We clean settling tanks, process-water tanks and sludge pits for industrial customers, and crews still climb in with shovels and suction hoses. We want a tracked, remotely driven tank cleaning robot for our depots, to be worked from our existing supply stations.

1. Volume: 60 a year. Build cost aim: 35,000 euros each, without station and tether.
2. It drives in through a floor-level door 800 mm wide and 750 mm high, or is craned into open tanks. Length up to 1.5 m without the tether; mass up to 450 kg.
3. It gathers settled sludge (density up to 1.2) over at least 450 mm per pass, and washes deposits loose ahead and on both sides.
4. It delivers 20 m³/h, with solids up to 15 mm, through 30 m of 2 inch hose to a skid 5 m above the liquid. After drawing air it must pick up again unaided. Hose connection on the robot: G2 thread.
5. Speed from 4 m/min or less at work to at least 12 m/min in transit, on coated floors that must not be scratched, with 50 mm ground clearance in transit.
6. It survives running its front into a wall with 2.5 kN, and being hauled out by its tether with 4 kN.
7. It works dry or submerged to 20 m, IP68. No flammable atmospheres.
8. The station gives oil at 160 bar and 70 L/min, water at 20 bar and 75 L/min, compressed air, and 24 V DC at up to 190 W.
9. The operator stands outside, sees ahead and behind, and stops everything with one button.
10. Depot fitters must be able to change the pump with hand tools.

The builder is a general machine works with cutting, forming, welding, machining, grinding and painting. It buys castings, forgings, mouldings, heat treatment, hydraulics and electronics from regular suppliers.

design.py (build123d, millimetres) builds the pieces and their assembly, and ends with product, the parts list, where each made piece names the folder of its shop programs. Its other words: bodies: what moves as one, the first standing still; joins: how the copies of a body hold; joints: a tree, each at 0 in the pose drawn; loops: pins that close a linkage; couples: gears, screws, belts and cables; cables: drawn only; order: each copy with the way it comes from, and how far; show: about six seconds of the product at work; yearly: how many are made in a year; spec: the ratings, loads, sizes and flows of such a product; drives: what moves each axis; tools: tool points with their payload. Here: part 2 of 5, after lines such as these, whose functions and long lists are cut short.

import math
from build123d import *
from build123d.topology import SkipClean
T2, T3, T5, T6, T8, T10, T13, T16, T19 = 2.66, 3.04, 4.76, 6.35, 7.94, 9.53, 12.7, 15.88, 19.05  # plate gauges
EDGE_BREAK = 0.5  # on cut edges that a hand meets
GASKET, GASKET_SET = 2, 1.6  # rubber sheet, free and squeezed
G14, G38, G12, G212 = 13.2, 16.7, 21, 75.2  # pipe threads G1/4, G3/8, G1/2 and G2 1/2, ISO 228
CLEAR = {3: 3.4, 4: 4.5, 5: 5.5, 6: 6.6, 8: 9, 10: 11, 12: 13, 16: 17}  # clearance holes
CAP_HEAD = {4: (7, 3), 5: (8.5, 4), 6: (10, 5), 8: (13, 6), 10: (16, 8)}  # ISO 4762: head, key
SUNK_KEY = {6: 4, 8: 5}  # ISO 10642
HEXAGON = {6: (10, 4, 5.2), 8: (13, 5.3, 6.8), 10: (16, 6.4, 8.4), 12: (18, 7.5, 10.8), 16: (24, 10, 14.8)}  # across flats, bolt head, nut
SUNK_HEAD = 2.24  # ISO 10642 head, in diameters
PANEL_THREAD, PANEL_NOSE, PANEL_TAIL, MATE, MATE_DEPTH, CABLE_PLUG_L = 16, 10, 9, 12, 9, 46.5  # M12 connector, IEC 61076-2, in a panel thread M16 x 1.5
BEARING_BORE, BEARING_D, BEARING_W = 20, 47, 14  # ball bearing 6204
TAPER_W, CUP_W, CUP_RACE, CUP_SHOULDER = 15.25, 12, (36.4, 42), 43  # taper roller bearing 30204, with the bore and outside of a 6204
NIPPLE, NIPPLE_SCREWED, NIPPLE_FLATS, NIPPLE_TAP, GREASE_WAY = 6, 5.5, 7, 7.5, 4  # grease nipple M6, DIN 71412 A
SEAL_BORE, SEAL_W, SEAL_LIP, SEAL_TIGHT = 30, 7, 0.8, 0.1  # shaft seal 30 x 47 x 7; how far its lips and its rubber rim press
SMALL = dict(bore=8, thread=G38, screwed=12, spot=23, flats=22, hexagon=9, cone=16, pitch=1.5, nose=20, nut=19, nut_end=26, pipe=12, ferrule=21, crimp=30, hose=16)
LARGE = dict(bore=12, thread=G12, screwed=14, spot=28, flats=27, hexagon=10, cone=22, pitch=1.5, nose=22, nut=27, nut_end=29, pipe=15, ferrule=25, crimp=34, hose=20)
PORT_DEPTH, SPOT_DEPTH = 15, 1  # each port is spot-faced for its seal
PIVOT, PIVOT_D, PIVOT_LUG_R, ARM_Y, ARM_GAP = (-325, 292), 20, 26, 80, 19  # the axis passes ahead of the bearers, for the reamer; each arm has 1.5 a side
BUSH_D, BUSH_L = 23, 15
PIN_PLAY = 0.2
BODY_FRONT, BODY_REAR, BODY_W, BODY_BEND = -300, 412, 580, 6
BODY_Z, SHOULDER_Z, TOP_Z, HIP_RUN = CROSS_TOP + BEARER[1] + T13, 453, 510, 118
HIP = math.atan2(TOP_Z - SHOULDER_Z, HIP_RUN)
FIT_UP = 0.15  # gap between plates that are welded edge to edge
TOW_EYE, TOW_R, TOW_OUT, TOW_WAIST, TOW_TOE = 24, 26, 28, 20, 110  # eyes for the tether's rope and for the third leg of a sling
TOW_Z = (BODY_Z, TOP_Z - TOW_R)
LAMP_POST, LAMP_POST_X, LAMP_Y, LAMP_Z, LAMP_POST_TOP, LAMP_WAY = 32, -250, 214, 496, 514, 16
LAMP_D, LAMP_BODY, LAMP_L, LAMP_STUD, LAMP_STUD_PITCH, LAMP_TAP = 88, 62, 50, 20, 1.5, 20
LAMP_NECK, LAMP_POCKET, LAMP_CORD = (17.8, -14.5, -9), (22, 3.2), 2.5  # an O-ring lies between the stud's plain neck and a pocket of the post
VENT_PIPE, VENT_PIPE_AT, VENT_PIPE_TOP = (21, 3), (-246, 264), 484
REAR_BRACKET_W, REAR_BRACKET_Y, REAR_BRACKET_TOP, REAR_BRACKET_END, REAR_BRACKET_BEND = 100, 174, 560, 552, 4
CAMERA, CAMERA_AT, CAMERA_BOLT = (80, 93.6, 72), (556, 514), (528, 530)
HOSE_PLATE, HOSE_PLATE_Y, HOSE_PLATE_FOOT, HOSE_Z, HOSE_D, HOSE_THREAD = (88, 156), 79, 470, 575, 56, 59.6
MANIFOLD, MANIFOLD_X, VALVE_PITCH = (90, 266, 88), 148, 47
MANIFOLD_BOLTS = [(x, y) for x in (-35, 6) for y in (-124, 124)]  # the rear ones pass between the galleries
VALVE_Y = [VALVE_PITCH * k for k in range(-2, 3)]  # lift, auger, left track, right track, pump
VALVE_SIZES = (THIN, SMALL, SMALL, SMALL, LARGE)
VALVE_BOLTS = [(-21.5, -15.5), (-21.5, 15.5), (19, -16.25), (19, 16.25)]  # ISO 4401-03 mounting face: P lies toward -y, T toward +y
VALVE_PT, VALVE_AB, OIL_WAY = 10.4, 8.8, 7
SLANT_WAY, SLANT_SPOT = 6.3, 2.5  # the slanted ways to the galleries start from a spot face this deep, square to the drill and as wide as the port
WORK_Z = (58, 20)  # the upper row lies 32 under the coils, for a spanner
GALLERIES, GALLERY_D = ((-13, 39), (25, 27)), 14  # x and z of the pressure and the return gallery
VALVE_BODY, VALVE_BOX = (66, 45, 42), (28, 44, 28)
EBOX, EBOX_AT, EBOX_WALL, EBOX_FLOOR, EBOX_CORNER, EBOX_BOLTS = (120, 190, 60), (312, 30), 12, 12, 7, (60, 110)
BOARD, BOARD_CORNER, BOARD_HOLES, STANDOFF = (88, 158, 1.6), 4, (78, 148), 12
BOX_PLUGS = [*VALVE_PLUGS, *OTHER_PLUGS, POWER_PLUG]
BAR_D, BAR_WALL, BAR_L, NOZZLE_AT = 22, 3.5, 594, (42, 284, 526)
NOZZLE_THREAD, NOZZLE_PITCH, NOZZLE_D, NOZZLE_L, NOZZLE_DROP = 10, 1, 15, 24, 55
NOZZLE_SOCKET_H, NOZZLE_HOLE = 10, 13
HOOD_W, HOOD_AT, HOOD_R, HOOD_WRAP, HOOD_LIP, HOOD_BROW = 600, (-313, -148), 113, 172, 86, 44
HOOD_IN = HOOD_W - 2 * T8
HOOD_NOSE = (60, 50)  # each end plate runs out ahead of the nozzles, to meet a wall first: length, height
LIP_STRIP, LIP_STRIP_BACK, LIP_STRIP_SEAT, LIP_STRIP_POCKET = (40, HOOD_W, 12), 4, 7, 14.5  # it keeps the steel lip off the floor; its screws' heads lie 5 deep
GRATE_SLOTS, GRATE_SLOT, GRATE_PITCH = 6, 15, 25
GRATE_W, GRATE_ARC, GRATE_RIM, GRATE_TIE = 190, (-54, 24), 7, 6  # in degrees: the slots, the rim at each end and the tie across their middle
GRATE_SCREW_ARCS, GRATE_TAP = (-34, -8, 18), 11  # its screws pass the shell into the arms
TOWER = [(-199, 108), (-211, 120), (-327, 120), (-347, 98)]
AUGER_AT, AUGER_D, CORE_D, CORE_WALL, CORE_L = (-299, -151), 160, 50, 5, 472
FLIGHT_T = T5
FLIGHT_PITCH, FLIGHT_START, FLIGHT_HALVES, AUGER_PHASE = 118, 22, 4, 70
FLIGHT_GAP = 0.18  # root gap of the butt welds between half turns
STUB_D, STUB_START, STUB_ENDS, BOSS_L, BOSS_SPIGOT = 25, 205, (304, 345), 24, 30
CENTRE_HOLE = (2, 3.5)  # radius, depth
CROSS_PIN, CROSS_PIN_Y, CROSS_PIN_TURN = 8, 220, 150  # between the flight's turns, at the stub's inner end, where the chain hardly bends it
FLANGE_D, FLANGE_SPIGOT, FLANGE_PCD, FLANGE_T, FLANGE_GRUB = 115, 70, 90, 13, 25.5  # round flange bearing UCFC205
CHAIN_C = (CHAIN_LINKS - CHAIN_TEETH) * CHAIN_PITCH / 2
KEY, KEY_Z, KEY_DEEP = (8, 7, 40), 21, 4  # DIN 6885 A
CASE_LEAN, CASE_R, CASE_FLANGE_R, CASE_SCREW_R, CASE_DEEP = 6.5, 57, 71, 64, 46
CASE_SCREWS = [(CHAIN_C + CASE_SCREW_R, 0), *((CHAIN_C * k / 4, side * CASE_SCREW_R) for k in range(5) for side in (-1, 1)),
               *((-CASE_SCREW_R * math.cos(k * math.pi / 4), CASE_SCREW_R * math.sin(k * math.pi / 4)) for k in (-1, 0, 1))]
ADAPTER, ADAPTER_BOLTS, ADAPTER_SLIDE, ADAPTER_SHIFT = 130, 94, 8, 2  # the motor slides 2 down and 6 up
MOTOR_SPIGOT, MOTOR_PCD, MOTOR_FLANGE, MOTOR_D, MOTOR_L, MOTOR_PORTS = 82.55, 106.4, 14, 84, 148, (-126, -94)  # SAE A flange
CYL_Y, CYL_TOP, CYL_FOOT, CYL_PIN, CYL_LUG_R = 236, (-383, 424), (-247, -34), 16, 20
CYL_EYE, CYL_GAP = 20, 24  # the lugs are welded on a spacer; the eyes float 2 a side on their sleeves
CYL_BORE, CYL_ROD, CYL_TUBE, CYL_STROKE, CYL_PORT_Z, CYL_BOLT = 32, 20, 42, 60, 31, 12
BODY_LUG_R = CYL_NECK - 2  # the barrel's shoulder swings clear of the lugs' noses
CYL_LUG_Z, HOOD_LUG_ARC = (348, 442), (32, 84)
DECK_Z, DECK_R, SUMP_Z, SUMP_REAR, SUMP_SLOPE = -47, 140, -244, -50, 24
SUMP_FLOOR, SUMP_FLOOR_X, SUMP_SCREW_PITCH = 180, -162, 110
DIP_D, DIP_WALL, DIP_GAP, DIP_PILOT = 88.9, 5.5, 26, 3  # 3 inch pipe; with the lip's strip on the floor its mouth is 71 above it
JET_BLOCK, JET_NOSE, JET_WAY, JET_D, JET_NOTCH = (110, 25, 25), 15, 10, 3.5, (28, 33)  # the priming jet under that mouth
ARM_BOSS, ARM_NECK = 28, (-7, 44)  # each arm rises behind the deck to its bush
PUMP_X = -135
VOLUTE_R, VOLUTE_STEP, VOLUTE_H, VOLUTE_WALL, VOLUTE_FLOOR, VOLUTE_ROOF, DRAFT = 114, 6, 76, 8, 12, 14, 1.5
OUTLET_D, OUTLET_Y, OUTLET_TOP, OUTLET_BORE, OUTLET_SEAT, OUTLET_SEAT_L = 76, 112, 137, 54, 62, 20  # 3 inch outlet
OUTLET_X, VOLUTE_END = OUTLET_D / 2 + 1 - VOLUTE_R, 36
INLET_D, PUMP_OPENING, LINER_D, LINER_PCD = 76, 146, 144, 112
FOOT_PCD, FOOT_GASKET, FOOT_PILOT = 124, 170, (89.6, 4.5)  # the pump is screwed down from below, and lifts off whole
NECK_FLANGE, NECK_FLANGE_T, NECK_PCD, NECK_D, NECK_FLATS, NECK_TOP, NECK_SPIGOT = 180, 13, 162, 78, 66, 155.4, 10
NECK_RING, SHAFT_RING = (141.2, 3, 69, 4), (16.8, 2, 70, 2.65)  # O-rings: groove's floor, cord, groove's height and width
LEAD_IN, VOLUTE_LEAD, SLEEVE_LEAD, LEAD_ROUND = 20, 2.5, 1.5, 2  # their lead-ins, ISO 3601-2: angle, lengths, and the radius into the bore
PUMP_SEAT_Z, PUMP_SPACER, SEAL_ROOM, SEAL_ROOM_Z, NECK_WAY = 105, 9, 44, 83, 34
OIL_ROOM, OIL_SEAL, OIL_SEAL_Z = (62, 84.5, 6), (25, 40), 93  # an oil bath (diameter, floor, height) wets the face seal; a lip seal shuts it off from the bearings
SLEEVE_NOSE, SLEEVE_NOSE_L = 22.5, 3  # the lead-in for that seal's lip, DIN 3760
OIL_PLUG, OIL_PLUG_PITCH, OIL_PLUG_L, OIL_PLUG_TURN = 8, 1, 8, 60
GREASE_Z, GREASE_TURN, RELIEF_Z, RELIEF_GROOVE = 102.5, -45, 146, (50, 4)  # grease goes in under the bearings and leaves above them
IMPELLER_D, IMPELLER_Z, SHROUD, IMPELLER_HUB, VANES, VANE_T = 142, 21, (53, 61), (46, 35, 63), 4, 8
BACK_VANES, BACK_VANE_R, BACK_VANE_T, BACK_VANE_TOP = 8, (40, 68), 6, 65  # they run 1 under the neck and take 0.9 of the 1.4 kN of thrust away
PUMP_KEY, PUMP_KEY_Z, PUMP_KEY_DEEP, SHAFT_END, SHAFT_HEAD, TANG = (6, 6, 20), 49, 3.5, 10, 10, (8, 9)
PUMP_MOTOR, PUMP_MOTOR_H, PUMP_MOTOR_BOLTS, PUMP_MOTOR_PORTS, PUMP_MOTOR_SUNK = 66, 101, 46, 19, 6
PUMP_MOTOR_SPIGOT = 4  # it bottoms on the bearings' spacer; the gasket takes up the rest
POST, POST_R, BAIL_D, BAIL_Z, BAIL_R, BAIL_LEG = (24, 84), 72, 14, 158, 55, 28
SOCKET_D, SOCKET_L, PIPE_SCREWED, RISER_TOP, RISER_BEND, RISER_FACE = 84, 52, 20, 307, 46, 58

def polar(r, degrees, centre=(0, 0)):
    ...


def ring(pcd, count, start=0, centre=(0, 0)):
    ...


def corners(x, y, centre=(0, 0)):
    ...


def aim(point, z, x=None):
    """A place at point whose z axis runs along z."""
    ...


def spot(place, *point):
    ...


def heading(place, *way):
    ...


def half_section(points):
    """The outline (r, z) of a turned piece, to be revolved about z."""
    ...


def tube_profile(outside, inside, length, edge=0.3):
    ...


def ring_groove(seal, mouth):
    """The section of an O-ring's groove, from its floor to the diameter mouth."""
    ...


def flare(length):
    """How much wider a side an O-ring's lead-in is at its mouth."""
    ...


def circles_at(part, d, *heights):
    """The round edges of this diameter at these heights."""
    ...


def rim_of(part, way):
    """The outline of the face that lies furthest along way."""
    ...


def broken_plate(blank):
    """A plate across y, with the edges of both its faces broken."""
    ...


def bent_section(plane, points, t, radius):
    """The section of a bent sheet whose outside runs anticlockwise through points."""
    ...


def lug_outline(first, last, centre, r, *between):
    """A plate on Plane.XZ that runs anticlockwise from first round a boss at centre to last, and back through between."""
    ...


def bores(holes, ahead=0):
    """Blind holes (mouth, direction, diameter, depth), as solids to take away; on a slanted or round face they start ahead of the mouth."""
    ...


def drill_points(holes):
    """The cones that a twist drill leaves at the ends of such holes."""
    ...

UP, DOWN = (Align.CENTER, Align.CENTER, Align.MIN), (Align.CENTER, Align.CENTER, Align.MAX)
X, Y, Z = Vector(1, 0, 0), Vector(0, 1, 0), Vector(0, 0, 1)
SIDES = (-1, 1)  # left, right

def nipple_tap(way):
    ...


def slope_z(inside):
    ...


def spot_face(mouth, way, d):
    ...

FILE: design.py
def make_tow_plate():  # it spans the rear wall up to the rim, and its toe leads the pull into the floor
    (low, high), r = TOW_Z, TOW_R
    with BuildPart() as plate:
        with BuildSketch(Plane.XZ) as outline:
            with Locations((0, (low + high) / 2)):
                Rectangle(TOW_WAIST, high - low, align=(Align.MIN, Align.CENTER))
            with Locations((0, low), (0, high)):
                Rectangle(TOW_OUT + r, 2 * r, align=(Align.MIN, Align.CENTER))
            fillet(outline.vertices().filter_by(lambda corner: corner.X > 1), 12)
            Polygon((0, low), (-TOW_TOE, low), (-TOW_TOE, low - T10), (0, low - r), align=None)
            with Locations((TOW_OUT, low), (TOW_OUT, high)):
                Circle(TOW_EYE / 2, mode=Mode.SUBTRACT)
        extrude(amount=T10 / 2, both=True)
    return plate.part


def make_body_lug():
    with BuildPart() as lug:
        extrude(lug_outline((BODY_FRONT, CYL_LUG_Z[1]), (BODY_FRONT, CYL_LUG_Z[0]), CYL_TOP, BODY_LUG_R), amount=T10 / 2, both=True)
        with BuildSketch(Plane.XZ):
            with Locations(CYL_TOP):
                Circle(CLEAR[CYL_BOLT] / 2)
        extrude(amount=T10, both=True, mode=Mode.SUBTRACT)
    return lug.part


LAMP_POST_Z = slope_z(LAMP_POST_X - BODY_FRONT)
LAMP_POST_H, LAMP_POST_AXIS = LAMP_POST_TOP - LAMP_POST_Z, LAMP_Z - LAMP_POST_Z
VENT_PIPE_Z = slope_z(BODY_W / 2 - VENT_PIPE_AT[1])
MITRE = Plane(origin=(0, 0, 0), z_dir=(-math.sin(HIP), 0, math.cos(HIP)))  # a slope that rises along x
LAMP_SPOT = ((-LAMP_POST / 2, 0, LAMP_POST_AXIS), X, *LAMP_POCKET)


def make_lamp_post():
    with BuildPart() as post:
        with Locations((0, 0, LAMP_POST_H)):
            Box(LAMP_POST, LAMP_POST, LAMP_POST_H + LAMP_POST, align=DOWN)
        split(bisect_by=MITRE)
        add(bores([LAMP_SPOT, (*LAMP_SPOT[:2], LAMP_STUD, LAMP_TAP), ((0, 0, LAMP_POST_AXIS), -Z, LAMP_WAY, 2 * LAMP_POST)]), mode=Mode.SUBTRACT)
    return post.part


def make_vent_pipe():
    d, wall = VENT_PIPE
    with BuildPart() as pipe:
        with BuildSketch(Plane.XY.offset(VENT_PIPE_TOP - VENT_PIPE_Z)):
            Circle(d / 2)
            Circle(d / 2 - wall, mode=Mode.SUBTRACT)
        extrude(amount=-2 * d)
        split(bisect_by=MITRE)
    return pipe.part


def make_rear_bracket():
    half, wall, foot, knee = REAR_BRACKET_W / 2, BODY_REAR + T5, SHOULDER_Z, REAR_BRACKET_TOP - REAR_BRACKET_BEND - T3
    section = [(half, foot), (half, REAR_BRACKET_TOP), (-half, REAR_BRACKET_TOP), (-half, foot)]
    with BuildPart() as bracket:
        extrude(bent_section(Plane.YZ.offset(wall), section, T3, REAR_BRACKET_BEND), amount=REAR_BRACKET_END - wall, dir=X)
        with BuildSketch(Plane.XZ):
            Polygon((wall, knee - 36), (wall + 44, knee), (wall + 44, REAR_BRACKET_TOP), (wall, REAR_BRACKET_TOP), align=None)
            Polygon((wall + 30, foot), (REAR_BRACKET_END, foot), (REAR_BRACKET_END, foot + 28), align=None)
            with Locations(CAMERA_BOLT):
                Circle(CLEAR[8] / 2)
        extrude(amount=REAR_BRACKET_W, both=True, mode=Mode.SUBTRACT)
    return bracket.part


def make_hose_plate():
    with BuildPart() as plate:
        with BuildSketch(Plane.YZ):
            with Locations((0, HOSE_PLATE_FOOT + HOSE_PLATE[1] / 2)):
                RectangleRounded(*HOSE_PLATE, 5)
            with Locations((0, HOSE_Z)):
                Circle(HOSE_THREAD / 2 + 0.4, mode=Mode.SUBTRACT)
        extrude(amount=T10)
    return plate.part


def make_spray_bar():
    with BuildPart() as bar:
        with BuildSketch(Plane.YZ):
            Circle(BAR_D / 2)
            Circle(BAR_D / 2 - BAR_WALL, mode=Mode.SUBTRACT)
        extrude(amount=BAR_L)
        add(bores([((0, 0, 0), X, G38, PORT_DEPTH), ((BAR_L, 0, 0), -X, G38, PORT_DEPTH)]), mode=Mode.SUBTRACT)
        add(bores([((x, 0, BAR_D / 2), -Z, NOZZLE_HOLE, BAR_D / 2) for x in NOZZLE_AT]), mode=Mode.SUBTRACT)
    return bar.part


NOZZLE_SOCKET = [(NOZZLE_HOLE / 2 - 0.5, -BAR_WALL), (NOZZLE_HOLE / 2 - 0.1, 0.4 - BAR_WALL), (NOZZLE_HOLE / 2 - 0.1, 0), (NOZZLE_D / 2, 0), (NOZZLE_D / 2, NOZZLE_SOCKET_H)]


def make_nozzle_socket():
    with BuildPart() as socket:
        revolve(half_section([*NOZZLE_SOCKET, (NOZZLE_THREAD / 2, NOZZLE_SOCKET_H), (NOZZLE_THREAD / 2, -BAR_WALL)]), axis=Axis.Z)
    return socket.part


NOZZLE_SHANK, NOZZLE_RELIEF = 12, 1.6
NOZZLE_OUTSIDE = [(4.4, -NOZZLE_SHANK), (NOZZLE_THREAD / 2, 0.6 - NOZZLE_SHANK), (NOZZLE_THREAD / 2, -NOZZLE_RELIEF), (4.3, -NOZZLE_RELIEF), (4.3, 0), (NOZZLE_D / 2, 0), (NOZZLE_D / 2, 7), (5.5, 9), (5.5, 17), (3, NOZZLE_L)]
NOZZLE_WAY, NOZZLE_JET, NOZZLE_JET_L, NOZZLE_FLATS = 5, 1.5, 6, (13, 1.5, 8)


def make_nozzle():
    jet = NOZZLE_L - NOZZLE_JET_L
    with BuildPart() as nozzle:
        revolve(half_section([*NOZZLE_OUTSIDE, (NOZZLE_JET / 2, NOZZLE_L), (NOZZLE_JET / 2, jet), (NOZZLE_WAY / 2, jet - 1), (NOZZLE_WAY / 2, -NOZZLE_SHANK)]), axis=Axis.Z)
        with Locations(*((0, side * (NOZZLE_FLATS[0] / 2 + 2), NOZZLE_FLATS[1]) for side in SIDES)):  # spanner flats
            Box(16, 4, NOZZLE_FLATS[2] - NOZZLE_FLATS[1], align=UP, mode=Mode.SUBTRACT)
    return nozzle.part


# ================================================================ valves and electrics
def slanted_ways(side, gallery):
    """The ways from the valves' P or T ports to their gallery."""
    down = Vector(gallery[0], 0, gallery[1] - MANIFOLD[2])
    return [((0, y + side * VALVE_PT, MANIFOLD[2]), down.normalized(), SLANT_WAY, down.length) for y in VALVE_Y]


SLANT_WAYS = [slanted_ways(side, gallery) for side, gallery in zip(SIDES, GALLERIES)]
SLANT_SPOTS = [(mouth, way, OIL_WAY, SLANT_SPOT) for row in SLANT_WAYS for mouth, way, _, _ in row]


def manifold_holes():
    """Plain holes, tapped holes and spot faces of the manifold. Both galleries are fed at their left end and plugged at their right."""
    (length, width, height), ways, taps, ports = MANIFOLD, [], [], []
    for x, z in GALLERIES:
        for end, size in zip(SIDES, (LARGE, SMALL)):
            ways.append(((x, end * width / 2, z), -end * Y, GALLERY_D, width / 2 + 1))
            ports.append(((x, end * width / 2, z), -end * Y, size))
    ways += [((x, y, height), -Z, CLEAR[8], height) for x, y in MANIFOLD_BOLTS]
    ways += [way for row in SLANT_WAYS for way in row]
    for y, size in zip(VALVE_Y, VALVE_SIZES):
        for side, z in zip(SIDES, WORK_Z):
            ways.append(((side * VALVE_AB, y, height), -Z, OIL_WAY, height - z + 2))
            ways.append(((-length / 2, y, z), X, OIL_WAY + 1, length / 2 + side * VALVE_AB + 2))
            ports.append(((-length / 2, y, z), X, size))
        taps += [((x, y + dy, height), -Z, 5, 10) for x, dy in VALVE_BOLTS]
    taps += [(mouth, way, size["thread"], PORT_DEPTH + 3) for mouth, way, size in ports]
    return ways, taps, [spot_face(mouth, way, size["spot"]) for mouth, way, size in ports]


def make_manifold():
    ways, taps, spots = manifold_holes()
    with BuildPart() as block:
        Box(*MANIFOLD, align=UP)
        add(bores(ways + taps + spots + SLANT_SPOTS, ahead=2), mode=Mode.SUBTRACT)
        add(drill_points([way for way in ways if way[2] not in (CLEAR[8], GALLERY_D)]), mode=Mode.SUBTRACT)
    return block.part


def make_solenoid_valve():
    length, width, height = VALVE_BODY
    with BuildPart() as valve:
        Box(*VALVE_BODY, align=UP)
        with Locations((0, 0, height)):
            Box(*VALVE_BOX, align=UP)  # terminal box
        with Locations(Location((0, 0, height / 2 + 1), (0, 90, 0))):
            Cylinder(20, length + 110)  # the two coils
            Cylinder(13, length + 136)
        with Locations(*VALVE_BOLTS):
            Cylinder(CLEAR[5] / 2, height, align=UP, mode=Mode.SUBTRACT)
        with Locations(*((x, y, height) for x, y in VALVE_BOLTS)):
            Cylinder(5, 6, align=UP, mode=Mode.SUBTRACT)
    return valve.part


EBOX_SCREWS = [(i * (EBOX[0] - EBOX_WALL) / 2, j * (EBOX[1] - EBOX_WALL) / 2) for i in (-1, 0, 1) for j in (-1, 0, 1) if i or j]
EBOX_TAPS = [*(((x, y, EBOX[2]), -Z, 4, 11) for x, y in EBOX_SCREWS), *(((x, y, EBOX_FLOOR), -Z, 3, 7) for x, y in corners(*BOARD_HOLES))]


def make_electrical_box():
    with BuildPart() as box:
        Box(*EBOX, align=UP)
        with BuildSketch(Plane.XY.offset(EBOX_FLOOR)):
            RectangleRounded(EBOX[0] - 2 * EBOX_WALL, EBOX[1] - 2 * EBOX_WALL, EBOX_CORNER)
        extrude(amount=EBOX[2], mode=Mode.SUBTRACT)
        with Locations(*corners(*EBOX_BOLTS)):
            Hole(CLEAR[8] / 2)
        add(bores(EBOX_TAPS), mode=Mode.SUBTRACT)
    return box.part


def make_box_cover():
    with BuildPart() as cover:
        with BuildSketch():
            RectangleRounded(EBOX[0] + 2, EBOX[1] + 2, 3)
            with Locations(*EBOX_SCREWS):
                Circle(CLEAR[4] / 2, mode=Mode.SUBTRACT)
            with Locations(*BOX_PLUGS):
                Circle(PANEL_THREAD / 2, mode=Mode.SUBTRACT)
        extrude(amount=T5)
    return cover.part


def make_box_gasket():
    with BuildPart() as gasket:
        with BuildSketch():
            RectangleRounded(*EBOX[:2], 2)
            RectangleRounded(EBOX[0] - 2 * EBOX_WALL, EBOX[1] - 2 * EBOX_WALL, EBOX_CORNER, mode=Mode.SUBTRACT)
            with Locations(*EBOX_SCREWS):
                Circle(CLEAR[4] / 2, mode=Mode.SUBTRACT)
        extrude(amount=GASKET)
    return gasket.part


def make_driver_board():
    with BuildPart() as board:
        with BuildSketch():
            RectangleRounded(*BOARD[:2], BOARD_CORNER)
            with Locations(*corners(*BOARD_HOLES)):
                Circle(3.2 / 2, mode=Mode.SUBTRACT)
        extrude(amount=BOARD[2])
    return board.part


# ================================================================ head
HOOD_TOP = HOOD_AT[1] + HOOD_R
HOOD_BROW_AT = (HOOD_AT[0] - HOOD_BROW, HOOD_TOP)
HOOD_HEEL = polar(HOOD_R, 90 - HOOD_WRAP, HOOD_AT)
HOOD_LIP_AT = polar(HOOD_LIP, -HOOD_WRAP, HOOD_HEEL)
HOOD_NOSE_AT = [(HOOD_BROW_AT[0] - HOOD_NOSE[0], HOOD_TOP - z) for z in (0, HOOD_NOSE[1])]
LIP_STRIP_X, LIP_STRIP_Z = polar(HOOD_LIP - LIP_STRIP_BACK - LIP_STRIP[0] / 2, -HOOD_WRAP, HOOD_HEEL)
UNDER_LIP = Pos(LIP_STRIP_X, 0, LIP_STRIP_Z) * Rot(0, HOOD_WRAP, 0)  # its z axis runs out of the lip's underside
LIP_HOLES = [(0, 108 * (k - 2.5)) for k in range(6)]
LIP_TAPS = [(spot(UNDER_LIP, x, y, 0), heading(UNDER_LIP, 0, 0, -1), 6, T5 + 1) for x, y in LIP_HOLES]


def case_point(x, y=0):
    """From the chain case's own axes to the head's side view."""
    return polar(y, 180 - CASE_LEAN, polar(x, 90 - CASE_LEAN, AUGER_AT))


def hood_band(outside, inside, width, arc):
    """A strip that follows the hood's round back between two radii and two angles."""
    with BuildPart() as band:
        with BuildSketch(Plane.XY.rotated((0, -arc[1], 0))) as section:
            with Locations(((outside + inside) / 2, 0)):
                Rectangle(outside - inside, width)
        revolve(section.sketch, axis=Axis.Y, revolution_arc=arc[1] - arc[0])
    return Pos(HOOD_AT[0], 0, HOOD_AT[1]) * band.part


def grate_holes(r, ys, d, depth):
    """Holes for the grate's screws, outward from the radius r."""
    ways = [X.rotate(Axis.Y, -degrees) for degrees in GRATE_SCREW_ARCS]
    return [(Vector(HOOD_AT[0], y, HOOD_AT[1]) + way * r, way, d, depth) for way in ways for y in ys]


GRATE_R = HOOD_R - T5 - T6  # the flights pass it at 8, so that the stones which it holds back cannot wedge
GRATE_Y = [GRATE_PITCH * (k - (GRATE_SLOTS - 1) / 2) for k in range(GRATE_SLOTS)]
GRATE_ROWS = [(GRATE_ARC[0], (sum(GRATE_ARC) - GRATE_TIE) / 2), ((sum(GRATE_ARC) + GRATE_TIE) / 2, GRATE_ARC[1])]
GRATE_ENDS = (GRATE_ARC[0] - GRATE_RIM, GRATE_ARC[1] + GRATE_RIM)
GRATE_HOLES, SHELL_HOLES = (grate_holes(r, (-ARM_Y, ARM_Y), CLEAR[6], t) for r, t in ((GRATE_R, T6), (HOOD_R - T5, T5 + 1)))


def make_grate():  # it keeps stones out of the pump; a bar bears 20 kN sideways, against the auger's 5.4 at stall
    with BuildPart() as grate:
        add(hood_band(GRATE_R + T6, GRATE_R, GRATE_W, GRATE_ENDS))
        slots = [hood_band(HOOD_R, GRATE_R - 1, GRATE_SLOT, row) for row in GRATE_ROWS]
        with Locations(*((0, y, 0) for y in GRATE_Y)):
            add(slots, mode=Mode.SUBTRACT)
        with Locations(*(aim(mouth, -way) for mouth, way, _, _ in GRATE_HOLES)):
            CounterSinkHole(CLEAR[6] / 2, 6 * SUNK_HEAD / 2, 2 * T6, counter_sink_angle=90)
        with SkipClean():
            for y in GRATE_Y:
                left, right = grate.part.solid().split(Plane.XZ.offset(y), Keep.BOTH)
                add(left.fuse(right), clean=False, mode=Mode.REPLACE)
    return grate.part


def hood_sheet():
    """The shell as it is cut and rolled, with the window behind the grate."""
    with BuildPart() as shell:
        with BuildSketch(Plane.XZ):
            with BuildLine():
                ends = []
                for r in (HOOD_R, HOOD_R - T5):
                    arc = CenterArc(HOOD_AT, r, 90 - HOOD_WRAP, HOOD_WRAP)
                    ends.append((Line(arc @ 0, arc @ 0 - (arc % 0) * HOOD_LIP) @ 1, Line(arc @ 1, arc @ 1 + (arc % 1) * HOOD_BROW) @ 1))
                for outer, inner in zip(*ends):
                    Line(outer, inner)
            make_face()
        extrude(amount=HOOD_IN / 2, both=True)
        add(hood_band(HOOD_R + 1, GRATE_R, 2 * GRATE_Y[-1] + GRATE_SLOT, GRATE_ARC), mode=Mode.SUBTRACT)
    return shell.part


def make_hood_shell():
    with BuildPart() as shell:
        add(hood_sheet())
        chamfer(shell.edges().filter_by(Axis.Y).sort_by(Axis.X)[:4], EDGE_BREAK)  # lip and brow
        add(bores(SHELL_HOLES + LIP_TAPS, ahead=1), mode=Mode.SUBTRACT)
    return shell.part


def make_lip_strip():
    with BuildPart() as strip:
        Box(*LIP_STRIP, align=UP)
        add(bores([((x, y, LIP_STRIP[2]), -Z, LIP_STRIP_POCKET, LIP_STRIP[2] - LIP_STRIP_SEAT) for x, y in LIP_HOLES]), mode=Mode.SUBTRACT)
        with Locations(*((x, y, LIP_STRIP_SEAT) for x, y in LIP_HOLES)):
            CounterSinkHole(CLEAR[6] / 2, 6 * SUNK_HEAD / 2, counter_sink_angle=90)
    return strip.part


FLANGE_HOLES = [case_point(*p) for p in ring(FLANGE_PCD, 4, 45)]
ADAPTER_HOLES = [case_point(*p) for p in corners(ADAPTER_BOLTS, ADAPTER_BOLTS, (CHAIN_C, 0))]
CASE_HOLES = [case_point(*p) for p in CASE_SCREWS]


def hood_end(tower):
    with BuildPart() as plate:
        with BuildSketch(Plane.XZ):
            with BuildLine():
                arc = CenterArc(HOOD_AT, HOOD_R, 90 - HOOD_WRAP, HOOD_WRAP - 90 * bool(tower))
                Polyline(arc @ 1, *tower, HOOD_BROW_AT, *HOOD_NOSE_AT, HOOD_LIP_AT, arc @ 0)
            make_face()
            with Locations(AUGER_AT):
                Circle(FLANGE_SPIGOT / 2 + 0.2, mode=Mode.SUBTRACT)
            with Locations(*FLANGE_HOLES):
                Circle((10 if tower else CLEAR[10]) / 2, mode=Mode.SUBTRACT)
            if tower:  # all its holes are tapped and sealed, as the chain case lies on it
                with Locations(case_point(CHAIN_C + ADAPTER_SHIFT)):
                    SlotCenterToCenter(ADAPTER_SLIDE, 50, rotation=90 - CASE_LEAN, mode=Mode.SUBTRACT)
                with Locations(*CASE_HOLES):
                    Circle(5 / 2, mode=Mode.SUBTRACT)
                with Locations(*ADAPTER_HOLES):
                    Circle(10 / 2, mode=Mode.SUBTRACT)
        extrude(amount=T8 / 2, both=True)
    return plate.part


def make_hood_end_right():
    return hood_end([])


def make_hood_end_left():
    return broken_plate(hood_end(TOWER))


def make_hood_lug():
    first, last = (polar(HOOD_R - 4, a, HOOD_AT) for a in HOOD_LUG_ARC)
    with BuildPart() as lug:
        extrude(lug_outline(first, last, CYL_FOOT, CYL_LUG_R, HOOD_AT), amount=T10 / 2, both=True)
        with BuildSketch(Plane.XZ):
            with Locations(HOOD_AT):
                Circle(HOOD_R + FIT_UP)
            with Locations(CYL_FOOT):
                Circle(CLEAR[CYL_BOLT] / 2)
        extrude(amount=T10, both=True, mode=Mode.SUBTRACT)
    return lug.part


DECK_UNDER = DECK_Z - GASKET_SET - T10
SUMP_W = 2 * ARM_Y - T16
ARM_TAPS = [((SUMP_FLOOR_X + s * SUMP_SCREW_PITCH / 2, 0, SUMP_Z), Z, 6, 14) for s in SIDES] + grate_holes(HOOD_R + FIT_UP, [0], 6, GRATE_TAP)
SUMP_HOLES = corners(SUMP_SCREW_PITCH, 2 * ARM_Y)


def hood_back(z):
    """Where the hood's round back lies at this height."""
    return HOOD_AT[0] + math.sqrt(HOOD_R**2 - (z - HOOD_AT[1]) ** 2) + FIT_UP


def make_head_arm():
    foot, heel = SUMP_Z, SUMP_REAR + 10
    with BuildPart() as arm:
        corner = [(HOOD_AT[0] + 30, DECK_UNDER), (HOOD_AT[0] + 30, foot), (heel - SUMP_SLOPE - 6, foot), (heel, foot + SUMP_SLOPE + 6)]
        extrude(lug_outline((ARM_NECK[1], DECK_UNDER), (ARM_NECK[0], DECK_UNDER), (0, 0), ARM_BOSS, *corner), amount=T16 / 2, both=True)
        with BuildSketch(Plane.XZ):
            Circle(BUSH_D / 2)
            with Locations(HOOD_AT):
                Circle(HOOD_R + FIT_UP)
        extrude(amount=T16, both=True, mode=Mode.SUBTRACT)
        add(bores(ARM_TAPS, ahead=1), mode=Mode.SUBTRACT)
    return arm.part


def make_sump_back():
    section = [(SUMP_REAR - SUMP_SLOPE, SUMP_Z), (SUMP_REAR, SUMP_Z + SUMP_SLOPE), (SUMP_REAR, DECK_UNDER)]
    with BuildPart() as back:
        extrude(bent_section(Plane.XZ, section, T5, BODY_BEND), amount=SUMP_W / 2, both=True)
        with Locations((SUMP_REAR, 0, SUMP_Z)):  # the jet's block passes here
            Box(4 * SUMP_SLOPE, *JET_NOTCH, align=UP, mode=Mode.SUBTRACT)
    return back.part


def make_sump_floor():  # it comes off to clear the sump and to reach the pump's screws
    with BuildPart() as floor:
        with BuildSketch():
            RectangleRounded(SUMP_FLOOR, SUMP_FLOOR, 4)
            with Locations(*SUMP_HOLES):
                Circle(CLEAR[6] / 2, mode=Mode.SUBTRACT)
        extrude(amount=T5)
    return floor.part


JET_MOUTH = (JET_BLOCK[0] - JET_NOSE, 0, 0)
JET_TAP, JET_SPOT = (JET_MOUTH, -X, G38, PORT_DEPTH), spot_face(JET_MOUTH, -X, SMALL["spot"])
JET_WAYS = [(JET_MOUTH, -X, JET_WAY, JET_MOUTH[0] + 2), ((0, 0, JET_BLOCK[2] / 2), -Z, JET_D, JET_BLOCK[2] / 2)]


def make_jet_block():
    """Wash water shoots up the dip pipe, which so works as an ejector: 27 L/min at 17 bar push with 21 N, and lift sludge 370 against the 225 to the impeller's top."""
    with BuildPart() as block:
        with Locations(JET_MOUTH):
            Box(*JET_BLOCK, align=(Align.MAX, Align.CENTER, Align.CENTER))
        add(bores([JET_TAP, JET_SPOT, *JET_WAYS]), mode=Mode.SUBTRACT)
        add(drill_points(JET_WAYS[:1]), mode=Mode.SUBTRACT)
    return block.part


DIP_FOOT = SUMP_Z + DIP_GAP - DECK_Z

def make_dip_pipe():  # the jet floods the pump whenever this pipe's mouth is covered; its top centres the volute
    with BuildPart() as pipe:
        with BuildSketch(Plane.XY.offset(DIP_FOOT)):
            Circle(DIP_D / 2)
            Circle(DIP_D / 2 - DIP_WALL, mode=Mode.SUBTRACT)
        extrude(amount=DIP_PILOT - DIP_FOOT)
    return pipe.part


LINER_HOLES, FOOT_HOLES = ring(LINER_PCD, 4), ring(FOOT_PCD, 4, 45)


def make_pump_deck():
    front = hood_back(DECK_UNDER) - PUMP_X
    with BuildPart() as deck:
        with BuildSketch():
            Circle(DECK_R)
            split(bisect_by=Plane.YZ.offset(front))
            Circle(DIP_D / 2 + FIT_UP, mode=Mode.SUBTRACT)
            with Locations(*FOOT_HOLES):
                Circle(CLEAR[8] / 2, mode=Mode.SUBTRACT)
        extrude(amount=T10)
    return deck.part


def make_pump_gasket():
    with BuildPart() as gasket:
        with BuildSketch():
            Circle(FOOT_GASKET / 2)
            Circle(FOOT_PILOT[0] / 2, mode=Mode.SUBTRACT)
            with Locations(*FOOT_HOLES):
                Circle(CLEAR[8] / 2, mode=Mode.SUBTRACT)
        extrude(amount=GASKET)
    return gasket.part


CORE_HOLES = [((-CORE_D / 2, 0, side * CROSS_PIN_Y), X, CROSS_PIN, CORE_D) for side in SIDES]  # drilled through tube and boss after welding


def make_auger_tube():
    with BuildPart() as tube:
        Cylinder(CORE_D / 2, CORE_L)
        Cylinder(CORE_D / 2 - CORE_WALL, CORE_L, mode=Mode.SUBTRACT)
        add(bores(CORE_HOLES), mode=Mode.SUBTRACT)
    return tube.part


BOSS_OUTSIDE = [(CORE_D / 2 - CORE_WALL - 1.2, -BOSS_SPIGOT - 10), (CORE_D / 2 - CORE_WALL - 0.2, -BOSS_SPIGOT - 9), (CORE_D / 2 - CORE_WALL - 0.2, 0), (CORE_D / 2, 0), (CORE_D / 2, BOSS_L - 1), (CORE_D / 2 - 1, BOSS_L)]
BOSS_BORE = [(STUB_D / 2 + 0.8, BOSS_L), (STUB_D / 2, BOSS_L - 0.8), (STUB_D / 2, BOSS_OUTSIDE[0][1])]


def make_auger_boss():
    with BuildPart() as boss:
        revolve(half_section(BOSS_OUTSIDE + BOSS_BORE), axis=Axis.Z)
        add(bores([((-CORE_D, 0, CROSS_PIN_Y - CORE_L / 2), X, CROSS_PIN, 2 * CORE_D)]), mode=Mode.SUBTRACT)
    return boss.part


def stub_profile(end):
    r = STUB_D / 2 - 0.02
    return [(0, STUB_START), (r - 1, STUB_START), (r, STUB_START + 1), (r, end - 1), (r - 1, end), (0, end)]


def make_auger_stub():
    with BuildPart() as stub:
        revolve(half_section(stub_profile(STUB_ENDS[0])), axis=Axis.Z)
        add(bores([((-STUB_D, 0, CROSS_PIN_Y), X, CROSS_PIN, 2 * STUB_D)]), mode=Mode.SUBTRACT)
        with Locations((0, 0, STUB_ENDS[0])):
            Cone(0, *CENTRE_HOLE, align=DOWN, mode=Mode.SUBTRACT)
    return stub.part


STUB_KEY_Z = HOOD_W / 2 + KEY_Z
STUB_PIN_TURN = CASE_LEAN + AUGER_PHASE - CROSS_PIN_TURN  # from the key to the cross pin


def make_auger_drive_stub():
    with BuildPart() as stub:
        revolve(half_section(stub_profile(STUB_ENDS[1])), axis=Axis.Z)
        add(bores([((*polar(-STUB_D, STUB_PIN_TURN), CROSS_PIN_Y), (*polar(1, STUB_PIN_TURN), 0), CROSS_PIN, 2 * STUB_D)]), mode=Mode.SUBTRACT)
        with BuildSketch(Plane.YZ.offset(STUB_D / 2 - KEY_DEEP)):
            with Locations((0, STUB_KEY_Z)):
                SlotOverall(KEY[2], KEY[0], rotation=90)
        extrude(amount=KEY[1], mode=Mode.SUBTRACT)
    return stub.part


def helicoid(lefthand, inner, outer):
    """A screw-shaped sheet that runs on by 30 degrees at each end of half a turn."""
    middle = Face.make_surface_from_curves(*(Edge.make_helix(FLIGHT_PITCH, FLIGHT_PITCH * 2 / 3, r, lefthand=lefthand) for r in (inner, outer)))
    with BuildPart() as sheet:
        thicken(middle, amount=FLIGHT_T / 2, both=True)
    return Pos(0, 0, -FLIGHT_PITCH / 12) * Rot(0, 0, 30 if lefthand else -30) * sheet.part


def half_flight(lefthand):
    with BuildPart() as flight:
        add(helicoid(lefthand, CORE_D / 2 + FIT_UP, AUGER_D / 2))
        split(bisect_by=Plane.XZ.offset(FLIGHT_GAP / 2 if lefthand else -FLIGHT_GAP / 2), keep=Keep.TOP if lefthand else Keep.BOTTOM)
    return flight.part


def make_flight_right():
    return half_flight(False)


def make_flight_left():
    return half_flight(True)


def case_outline(r):
    with BuildSketch() as outline:
        with Locations((CHAIN_C / 2, 0)):
            SlotCenterToCenter(CHAIN_C, 2 * r)
    return outline.sketch


def case_ring(t, inside):
    with BuildPart() as frame:
        with BuildSketch():
            add(case_outline(CASE_FLANGE_R))
            add(case_outline(inside), mode=Mode.SUBTRACT)
            with Locations(*CASE_SCREWS):
                Circle(CLEAR[5] / 2, mode=Mode.SUBTRACT)
        extrude(amount=t)
    return frame.part


def make_case_flange():
    with BuildPart() as flange:
        add(case_ring(T3, CASE_R - T2))
        chamfer(rim_of(flange, Z), EDGE_BREAK)
    return flange.part


def make_case_gasket():
    return case_ring(GASKET, CASE_R - 1)


def make_case_rim():
    with BuildPart() as rim:
        with BuildSketch():
            add(case_outline(CASE_R))
            add(case_outline(CASE_R - T2), mode=Mode.SUBTRACT)
            with Locations((CHAIN_C / 2, -CASE_R)):
                Rectangle(2 * FIT_UP, 4 * T2, mode=Mode.SUBTRACT)  # the welded seam
        extrude(amount=CASE_DEEP)
    return rim.part


def make_case_face():
    with BuildPart() as face:
        extrude(case_outline(CASE_R), amount=T5)  # it bears 3 bar from outside
        chamfer(rim_of(face, Z), EDGE_BREAK)
    return face.part


def make_motor_adapter():
    with BuildPart() as plate:
        with BuildSketch():
            with Locations((-ADAPTER_SLIDE / 2, 0)):
                RectangleRounded(ADAPTER + ADAPTER_SLIDE, ADAPTER, 10)
            Circle(MOTOR_SPIGOT / 2 + 0.15, mode=Mode.SUBTRACT)
            with Locations(*corners(ADAPTER_BOLTS, ADAPTER_BOLTS, (-ADAPTER_SHIFT, 0))):  # slots to tension the chain
                SlotCenterToCenter(ADAPTER_SLIDE, CLEAR[10], mode=Mode.SUBTRACT)
            with Locations(*ring(MOTOR_PCD, 4)):
                Circle(10 / 2, mode=Mode.SUBTRACT)
        extrude(amount=T13)
    return plate.part


CIRCLIP_GROOVE, CIRCLIP_SLOT, CIRCLIP_T = 19, 1.3, 1.2  # DIN 471, shaft 20
PIVOT_GRIP = ARM_GAP + 2 * T13 + 1  # play for the welded lugs
PIN_R, PIN_END = (PIVOT_D - PIN_PLAY) / 2, PIVOT_GRIP + CIRCLIP_SLOT + 4
PIN_OUTSIDE = [(PIN_R - 1, PIN_END), (PIN_R, PIN_END - 1), (PIN_R, 0), (14, 0), (14, -4), (13, -5)]
CYL_SLEEVE = tube_profile(CYL_PIN - 0.1, CYL_BOLT + 0.2, CYL_GAP - 0.3)  # shorter than its gap by the paint


def make_pivot_pin():
    with BuildPart() as pin:
        revolve(half_section([(0, PIN_END), *PIN_OUTSIDE, (0, PIN_OUTSIDE[-1][1])]), axis=Axis.Z)
        with BuildSketch(Plane.XY.offset(PIVOT_GRIP)):
            Circle(PIVOT_D)
            Circle(CIRCLIP_GROOVE / 2, mode=Mode.SUBTRACT)
        extrude(amount=CIRCLIP_SLOT, mode=Mode.SUBTRACT)
    return pin.part


def make_cylinder_sleeve():
    with BuildPart() as sleeve:
        revolve(half_section(CYL_SLEEVE), axis=Axis.Z)
    return sleeve.part


# ================================================================ pump
LEAN = math.tan(math.radians(DRAFT))
NECK_HOLES = ring(NECK_PCD, 6, 30)
BEND_Y = OUTLET_Y - OUTLET_D / 2  # the outlet turns up about this line in the top face


def spiral(inset, low, high):
    """The volute's spiral of three arcs between two heights, inset from its outside, drafted from the top face. The cutwater stands 18 off the shroud and 21 off the vanes."""
    with BuildPart() as body:
        for z in (low, high):
            less = inset + (VOLUTE_H - z) * LEAN
            r, step, end = VOLUTE_R - less, VOLUTE_STEP, VOLUTE_END - less
            with BuildSketch(Plane.XY.offset(z)):
                with BuildLine():
                    CenterArc((0, 0), r, 180, 90)
                    CenterArc((0, -step), r - step, 270, 90)
                    Line((r - step, -step), (r - step, 0))
                    tongue = CenterArc((step, 0), r - 2 * step, 0, 180 - math.degrees(math.asin(end / (r - 2 * step))))
                    Polyline(tongue @ 1, (-r, end), (-r, 0))
                make_face()
        loft(ruled=True)
    return body.part


def volute_outside(stock=0):
    r = OUTLET_D / 2
    with BuildPart() as body:
        add(spiral(0, -stock, VOLUTE_H))
        with BuildSketch(Plane((OUTLET_X, BEND_Y, VOLUTE_H), x_dir=(1, 0, 0), z_dir=(0, -1, 0))) as horn:
            with BuildLine():
                Polyline((1 - r, -r), (-r, 0), (r, 0), (r - 1, -r))
                ThreePointArc((r - 1, -r), (0, 1 - 2 * r), (1 - r, -r))
            make_face()
        extrude(horn.sketch, amount=BEND_Y - VOLUTE_END + 10)
        revolve(horn.sketch, axis=Axis((0, BEND_Y, VOLUTE_H), (1, 0, 0)), revolution_arc=90)
        with Locations((OUTLET_X, OUTLET_Y, VOLUTE_H)):
            rise = OUTLET_TOP + stock - VOLUTE_H
            Cone(r - 1.1, r - 1.1 - rise * LEAN * 0.75, rise, align=UP)
    return body.part


def volute_room(stock=0):
    r = OUTLET_D / 2
    with BuildPart() as room:
        add(spiral(VOLUTE_WALL, VOLUTE_FLOOR, VOLUTE_H - VOLUTE_ROOF))
        fillet(room.edges().group_by(Axis.Z)[0] + room.edges().group_by(Axis.Z)[-1], 3)
        with BuildSketch(Plane((OUTLET_X, BEND_Y, VOLUTE_H - r), x_dir=(1, 0, 0), z_dir=(0, -1, 0))) as way:
            Circle(OUTLET_BORE / 2)
        extrude(way.sketch, amount=BEND_Y - 12)
        revolve(way.sketch, axis=Axis((0, BEND_Y, VOLUTE_H), (1, 0, 0)), revolution_arc=90)
        add(bores([((OUTLET_X, OUTLET_Y, VOLUTE_H), Z, OUTLET_BORE, OUTLET_TOP), ((0, 0, VOLUTE_H / 2), Z, PUMP_OPENING - 2 * stock, VOLUTE_H), ((0, 0, VOLUTE_H / 2), -Z, INLET_D, VOLUTE_H)]))
    return room.part


def make_volute():
    with BuildPart() as volute:
        add(volute_outside())
        add(volute_room(), mode=Mode.SUBTRACT)
        add(bores([((OUTLET_X, OUTLET_Y, OUTLET_TOP), -Z, OUTLET_SEAT, OUTLET_SEAT_L + 2)]), mode=Mode.SUBTRACT)
        add(bores([((x, y, VOLUTE_H), -Z, 8, VOLUTE_ROOF + 2) for x, y in NECK_HOLES] + [((x, y, 0), Z, 8, VOLUTE_FLOOR + 1) for x, y in LINER_HOLES + FOOT_HOLES]), mode=Mode.SUBTRACT)
        add(bores([((0, 0, 0), Z, *FOOT_PILOT)]), mode=Mode.SUBTRACT)
        with Locations((0, 0, VOLUTE_H)):  # lead-in for the neck's O-ring
            Cone(PUMP_OPENING / 2, PUMP_OPENING / 2 + flare(VOLUTE_LEAD), VOLUTE_LEAD, align=DOWN, mode=Mode.SUBTRACT)
        fillet(circles_at(volute, PUMP_OPENING, VOLUTE_H - VOLUTE_LEAD), LEAD_ROUND)
    return volute.part


def make_wear_plate():
    with BuildPart() as plate:
        with BuildSketch():
            Circle(LINER_D / 2)
            Circle(INLET_D / 2, mode=Mode.SUBTRACT)
        extrude(amount=T8)
        with Locations(*((x, y, T8) for x, y in LINER_HOLES)):
            CounterSinkHole(CLEAR[8] / 2, 8 * SUNK_HEAD / 2, counter_sink_angle=90)
    return plate.part


def impeller_blank(stock=0):
    """The impeller as it is cast, parted under its shroud."""
    r, (hub, low, high) = IMPELLER_D / 2, IMPELLER_HUB
    with BuildPart(mode=Mode.PRIVATE) as vane:  # swept back against the clockwise turn
        for z in (SHROUD[0], IMPELLER_Z - stock):
            with BuildSketch(Plane.XY.offset(z)):
                SlotArc(Edge.make_three_point_arc(polar(40, 0), polar(50, 38), polar(r - 7, 74)), VANE_T - 2 * (SHROUD[0] - z) * LEAN)
        loft(ruled=True)
    with BuildPart(mode=Mode.PRIVATE) as back_vane:
        for z in (SHROUD[1], BACK_VANE_TOP + stock):
            with BuildSketch(Plane.XY.offset(z)):
                with Locations((sum(BACK_VANE_R) / 2, 0)):
                    SlotCenterToCenter(BACK_VANE_R[1] - BACK_VANE_R[0] - BACK_VANE_T, BACK_VANE_T - 4 * (z - SHROUD[1]) * LEAN)
        loft(ruled=True)
    with BuildPart() as blank:
        revolve(half_section([(0, low - stock), (hub / 2 - 1, low - stock), (hub / 2, SHROUD[0] - 3), (hub / 2 + 3, SHROUD[0]), (r, SHROUD[0]), (r - 0.3, SHROUD[1]), (hub / 2 + 2, SHROUD[1]), (hub / 2, high), *([(hub / 2 - 1, high + stock)] if stock else []), (0, high + stock)]), axis=Axis.Z)
        with PolarLocations(0, VANES):
            add(vane.part)
        with PolarLocations(0, BACK_VANES):
            add(back_vane.part)
        for z in SHROUD:
            side = blank.faces().filter_by(Plane.XY).filter_by_position(Axis.Z, z - 0.1, z + 0.1).sort_by(SortBy.AREA)[-1]
            fillet([edge for root in side.inner_wires() if len(root.edges()) > 1 for edge in root.edges()], 2)
    return blank.part


KEYWAY_TO, KEYWAY_ROOT = BEARING_BORE / 2 + 3, 0.5  # round corners, against cracks in the quench


def make_impeller():
    with BuildPart() as impeller:
        add(impeller_blank())
        with BuildSketch():
            Circle(BEARING_BORE / 2)
            RectangleRounded(KEYWAY_TO, PUMP_KEY[0], KEYWAY_ROOT, align=(Align.MIN, Align.CENTER))
        extrude(amount=VOLUTE_H, mode=Mode.SUBTRACT)
    return impeller.part


NECK_FOOT, NECK_STEP = VOLUTE_H - NECK_SPIGOT, VOLUTE_H + NECK_FLANGE_T
NECK_BELOW = [(PUMP_OPENING / 2 - 1.1, NECK_FOOT), (PUMP_OPENING / 2 - 0.1, NECK_FOOT + 1), (PUMP_OPENING / 2 - 0.1, VOLUTE_H), (NECK_FLANGE / 2, VOLUTE_H)]
NECK_ABOVE = [(NECK_FLANGE / 2, NECK_STEP - 1), (NECK_FLANGE / 2 - 1, NECK_STEP), (NECK_D / 2 + 4, NECK_STEP), (NECK_D / 2, NECK_STEP + 4), (NECK_D / 2, NECK_TOP)]
OIL_SEAL_TOP = OIL_SEAL_Z + SEAL_W
NECK_BORE = [(BEARING_D / 2 + 0.6, NECK_TOP), (BEARING_D / 2, NECK_TOP - 1), (BEARING_D / 2, PUMP_SEAT_Z), (CUP_SHOULDER / 2, PUMP_SEAT_Z), (CUP_SHOULDER / 2, OIL_SEAL_TOP + 1),
             (OIL_SEAL[1] / 2, OIL_SEAL_TOP), (OIL_SEAL[1] / 2, OIL_SEAL_Z), (NECK_WAY / 2, OIL_SEAL_Z)]
NECK_SEAL = [(NECK_WAY / 2, SEAL_ROOM_Z), (SEAL_ROOM / 2, SEAL_ROOM_Z), (SEAL_ROOM / 2, NECK_FOOT + 1), (SEAL_ROOM / 2 + 0.6, NECK_FOOT)]
NECK_TAPS = [((x, y, NECK_TOP), -Z, 6, 15) for x, y in corners(PUMP_MOTOR_BOLTS, PUMP_MOTOR_BOLTS)]
NECK_FLAT_Z = NECK_STEP + 6
OIL_MOUTH, OIL_IN = (*polar(NECK_FLANGE / 2, OIL_PLUG_TURN), NECK_STEP - NECK_FLANGE_T / 2), (*polar(-1, OIL_PLUG_TURN), 0)
OIL_TAP, OIL_FILL = (OIL_MOUTH, OIL_IN, OIL_PLUG, OIL_PLUG_L + 3), (OIL_MOUTH, OIL_IN, OIL_PLUG - OIL_PLUG_PITCH, (NECK_FLANGE - OIL_ROOM[0]) / 2 + 4)
NECK_GREASE = ((*polar(NECK_D / 2, GREASE_TURN), GREASE_Z), Vector(*polar(-1, GREASE_TURN)), 2.5, (NECK_D - CUP_SHOULDER) / 2 + 1)
RELIEF_TAP = ((NECK_FLATS / 2, 0, RELIEF_Z), -X, NIPPLE, (NECK_FLATS - BEARING_D) / 2 + 1)


def make_pump_neck():
    with BuildPart() as neck:
        revolve(half_section(NECK_BELOW + NECK_ABOVE + NECK_BORE + NECK_SEAL), axis=Axis.Z)
        revolve(ring_groove(NECK_RING, PUMP_OPENING), axis=Axis.Z, mode=Mode.SUBTRACT)
        add(bores([((0, 0, OIL_ROOM[1]), Z, OIL_ROOM[0], OIL_ROOM[2]), OIL_TAP, OIL_FILL]), mode=Mode.SUBTRACT)
        add(bores([((0, 0, RELIEF_Z - RELIEF_GROOVE[1] / 2), Z, *RELIEF_GROOVE)]), mode=Mode.SUBTRACT)
        add(drill_points([OIL_FILL]), mode=Mode.SUBTRACT)
        with BuildSketch(Plane.XY.offset(NECK_FLAT_Z)):
            Circle(NECK_D)
            Rectangle(NECK_FLATS, NECK_FLATS, mode=Mode.SUBTRACT)
        extrude(amount=NECK_TOP, mode=Mode.SUBTRACT)
        add(bores(NECK_TAPS + [((x, y, VOLUTE_H), Z, CLEAR[8], NECK_FLANGE_T) for x, y in NECK_HOLES]), mode=Mode.SUBTRACT)
        add(bores([NECK_GREASE, nipple_tap(NECK_GREASE), RELIEF_TAP], ahead=1), mode=Mode.SUBTRACT)
    return neck.part


def make_motor_gasket():
    with BuildPart() as gasket:
        with BuildSketch():
            Circle(NECK_D / 2)
            Rectangle(NECK_FLATS - 1, NECK_FLATS - 1, mode=Mode.INTERSECT)
            Circle(BEARING_D / 2 + 0.7, mode=Mode.SUBTRACT)
            with Locations(*corners(PUMP_MOTOR_BOLTS, PUMP_MOTOR_BOLTS)):
                Circle(CLEAR[6] / 2, mode=Mode.SUBTRACT)
        extrude(amount=GASKET)
    return gasket.part


# The two taper roller bearings stand back to back. With 600 N across the impeller and 0.5 kN along it, the upper one lasts 23,000 h.
CUP_BACKS = (PUMP_SEAT_Z + CUP_W, PUMP_SEAT_Z + CUP_W + PUMP_SPACER)
CONE_FOOT, SHAFT_COLLAR = CUP_BACKS[0] - TAPER_W, CUP_BACKS[1] + TAPER_W
SHAFT_TOP, SHAFT_STEP = SHAFT_COLLAR + SHAFT_HEAD, IMPELLER_HUB[1] + 1
SHAFT_PROFILE = [(0, SHAFT_END), (6.5, SHAFT_END), (8, SHAFT_END + 1.5), (8, SHAFT_STEP - 4), (6.5, SHAFT_STEP - 4), (6.5, SHAFT_STEP), (9.4, SHAFT_STEP), (10, SHAFT_STEP + 0.6),
                 (10, SHAFT_COLLAR), (13, SHAFT_COLLAR), (13, SHAFT_TOP), (0, SHAFT_TOP)]


def make_pump_shaft():
    with BuildPart() as shaft:
        revolve(half_section(SHAFT_PROFILE), axis=Axis.Z)
        revolve(ring_groove(SHAFT_RING, BEARING_D), axis=Axis.Z, mode=Mode.SUBTRACT)  # seals under the sleeve
        with Locations((0, 0, SHAFT_TOP)):  # the slot for the motor's tang
            Box(30, *TANG, align=DOWN, mode=Mode.SUBTRACT)
        with BuildSketch(Plane.YZ.offset(BEARING_BORE / 2 - PUMP_KEY_DEEP)):
            with Locations((0, PUMP_KEY_Z)):
                SlotOverall(PUMP_KEY[2], PUMP_KEY[0], rotation=90)
        extrude(amount=PUMP_KEY[1], mode=Mode.SUBTRACT)
    return shaft.part


INNER_SPACER = tube_profile(26, BEARING_BORE + 0.1, SHAFT_COLLAR - CONE_FOOT - 2 * BEARING_W)  # its length sets the bearings' play
OUTER_SPACER = tube_profile(BEARING_D - 0.2, 41, PUMP_SPACER)
TOP_SPACER_Z = CUP_BACKS[1] + CUP_W
TOP_SPACER = tube_profile(BEARING_D - 0.2, CUP_SHOULDER, NECK_TOP + GASKET_SET - PUMP_MOTOR_SPIGOT - TOP_SPACER_Z)
TOP_SPACER_HOLE = ((BEARING_D / 2, 0, RELIEF_Z - TOP_SPACER_Z), -X, GREASE_WAY, BEARING_D - CUP_SHOULDER)  # it opens into the neck's groove
SLEEVE_TUBE = tube_profile(OIL_SEAL[0], BEARING_BORE + 0.1, CONE_FOOT - IMPELLER_HUB[2])
SEAL_SLEEVE = [SLEEVE_TUBE[0], (SLEEVE_NOSE / 2, 0), (OIL_SEAL[0] / 2, SLEEVE_NOSE_L), *SLEEVE_TUBE[3:]]


def make_inner_spacer():
    with BuildPart() as spacer:
        revolve(half_section(INNER_SPACER), axis=Axis.Z)
    return spacer.part


def make_outer_spacer():
    with BuildPart() as spacer:
        revolve(half_section(OUTER_SPACER), axis=Axis.Z)
    return spacer.part


def make_top_spacer():
    with BuildPart() as spacer:
        revolve(half_section(TOP_SPACER), axis=Axis.Z)
        add(bores([TOP_SPACER_HOLE]), mode=Mode.SUBTRACT)
    return spacer.part


def make_seal_sleeve():
    *outside, (bore, length) = SEAL_SLEEVE
    mouth = bore + flare(SLEEVE_LEAD)
    with BuildPart() as sleeve:  # the lip seal's hardened and ground track; its top goes over the shaft's O-ring, its nose through both seals
        revolve(half_section([*outside, (mouth, length), (bore, length - SLEEVE_LEAD)]), axis=Axis.Z)
        fillet(circles_at(sleeve, 2 * bore, length - SLEEVE_LEAD), LEAD_ROUND)
    return sleeve.part


def make_bail_post():
    with BuildPart() as post:
        with BuildSketch(Plane.XZ) as outline:
            Rectangle(*POST, align=(Align.CENTER, Align.MIN))
            fillet(outline.vertices().group_by(Axis.Y)[-1], POST[0] / 2 - 2)
            with Locations((0, BAIL_Z - NECK_STEP)):
                Circle(CLEAR[8] / 2, mode=Mode.SUBTRACT)
        extrude(amount=T6 / 2, both=True)
    return post.part


BAIL_TAPS = [((s * POST_R, 0, 0), -Y, 8, 18) for s in SIDES]


def make_bail():
    reach = -BAIL_LEG - BAIL_R
    with BuildPart() as bail:
        with BuildLine() as path:
            FilletPolyline((-POST_R, 0), (-POST_R, reach), (POST_R, reach), (POST_R, 0), radius=BAIL_R)
        with BuildSketch(Plane((-POST_R, 0, 0), z_dir=(0, -1, 0))):
            Circle(BAIL_D / 2)
        sweep(path=path.wire())
        add(bores(BAIL_TAPS), mode=Mode.SUBTRACT)
    return bail.part


SOCKET_SPIGOT = OUTLET_SEAT / 2 - 0.05
SOCKET_OUTSIDE = [(SOCKET_SPIGOT - 0.6, -OUTLET_SEAT_L), (SOCKET_SPIGOT, -OUTLET_SEAT_L + 2), (SOCKET_SPIGOT, 0), (SOCKET_D / 2, 0), (SOCKET_D / 2, 7), (SOCKET_D / 2 - 1, 8), (SOCKET_D / 2 - 1, SOCKET_L - 1), (SOCKET_D / 2 - 2, SOCKET_L)]
SOCKET_BORE = [(G212 / 2, SOCKET_L), (G212 / 2, SOCKET_L - PIPE_SCREWED - 8), (OUTLET_BORE / 2, SOCKET_L - PIPE_SCREWED - 8), (OUTLET_BORE / 2, -OUTLET_SEAT_L)]


def make_outlet_socket():
    with BuildPart() as socket:
        revolve(half_section(SOCKET_OUTSIDE + SOCKET_BORE), axis=Axis.Z)
    return socket.part


# ================================================================ bought units
def plain_ring(outside, inside, length):
    with BuildPart() as part:
        Cylinder(outside / 2, length, align=UP)
        Cylinder(inside / 2, length, align=UP, mode=Mode.SUBTRACT)
    return part.part


def make_cap_screw(d, length):
    head, key = CAP_HEAD[d]
    with BuildPart() as screw:
        revolve(half_section([(0, -length), (d / 2, -length), (d / 2, 0), (head / 2, 0), (head / 2, 0.9 * d), (head / 2 - 0.1 * d, d), (0, d)]), axis=Axis.Z)
        with BuildSketch(Plane.XY.offset(d)):
            RegularPolygon(key / 2, 6, major_radius=False)
        extrude(amount=-0.55 * d, mode=Mode.SUBTRACT)
    return screw.part


def make_sunk_screw(d, length):
    head = d * SUNK_HEAD / 2
    with BuildPart() as screw:
        revolve(half_section([(0, -length), (d / 2, -length), (d / 2, d / 2 - head), (head, 0), (0, 0)]), axis=Axis.Z)
        with BuildSketch():
            RegularPolygon(SUNK_KEY[d] / 2, 6, major_radius=False)
        extrude(amount=-0.45 * d, mode=Mode.SUBTRACT)
    return screw.part


def make_hex_bolt(d, length):
    with BuildPart() as bolt:
        with BuildSketch():
            RegularPolygon(HEXAGON[d][0] / 2, 6, major_radius=False)
        extrude(amount=HEXAGON[d][1])
        Cylinder(d / 2, length, align=DOWN)
    return bolt.part


def make_nut(d, collar=0):
    flats, _, height = HEXAGON[d]
    with BuildPart() as nut:
        with BuildSketch():
            RegularPolygon(flats / 2, 6, major_radius=False)
        extrude(amount=height)
        if collar:
            Cylinder(flats / 2 - 1, height + collar, align=UP)
        Hole(d / 2)
    return nut.part


def make_stud(d, length):
    with BuildPart() as stud:
        Cylinder(d / 2, length, align=DOWN)
    return stud.part


def make_board_screw():
    with BuildPart() as screw:
        revolve(half_section([(0, -6), (1.5, -6), (1.5, 0), (2.8, 0), (2.8, 1.1), (1.6, 2.4), (0, 2.4)]), axis=Axis.Z)
    return screw.part


def make_standoff():
    with BuildPart() as standoff:
        with BuildSketch():
            RegularPolygon(5.5 / 2, 6, major_radius=False)
        extrude(amount=STANDOFF)
        Cylinder(1.5, 6, align=DOWN)
        add(bores([((0, 0, STANDOFF), -Z, 3, 6)]), mode=Mode.SUBTRACT)
    return standoff.part


def make_key(width, height, length):
    with BuildPart() as key:
        with BuildSketch():
            SlotOverall(length, width)
        extrude(amount=height)
    return key.part


def make_circlip():
    r = CIRCLIP_GROOVE / 2
    with BuildPart() as clip:
        with BuildSketch():
            with Locations((0, 0.5)):
                Circle(r + 2.2)
            with Locations((0, -r - 1)):
                RectangleRounded(10, 5.4, 1.5)
            Circle(r, mode=Mode.SUBTRACT)
            Rectangle(3.3, PIVOT_D, align=(Align.CENTER, Align.MAX), mode=Mode.SUBTRACT)
        extrude(amount=CIRCLIP_T)
    return clip.part


def make_wheel_seal():  # both lips face outward: they hold the tank's pressure and let fresh grease out
    inner, outer, half = SEAL_BORE / 2 - SEAL_LIP, BEARING_D / 2 + SEAL_TIGHT, SEAL_W / 2
    lips = [(inner + 4, 3), (inner, 3), (inner, 2), (inner + 2, 0.5), (inner + 2, -0.5), (inner, -0.5), (inner, -1.5), (inner + 2, -half)]
    with BuildPart() as seal:
        revolve(half_section([(outer, -half), (outer, half), (outer - 2, half), (outer - 2, 2 - half), (inner + 4, 2 - half), *lips]), axis=Axis.Z)
    return seal.part


def make_taper_cup():
    with BuildPart() as cup:
        revolve(half_section([(CUP_RACE[0] / 2, 0), (BEARING_D / 2, 0), (BEARING_D / 2, CUP_W), (CUP_RACE[1] / 2, CUP_W)]), axis=Axis.Z)
    return cup.part
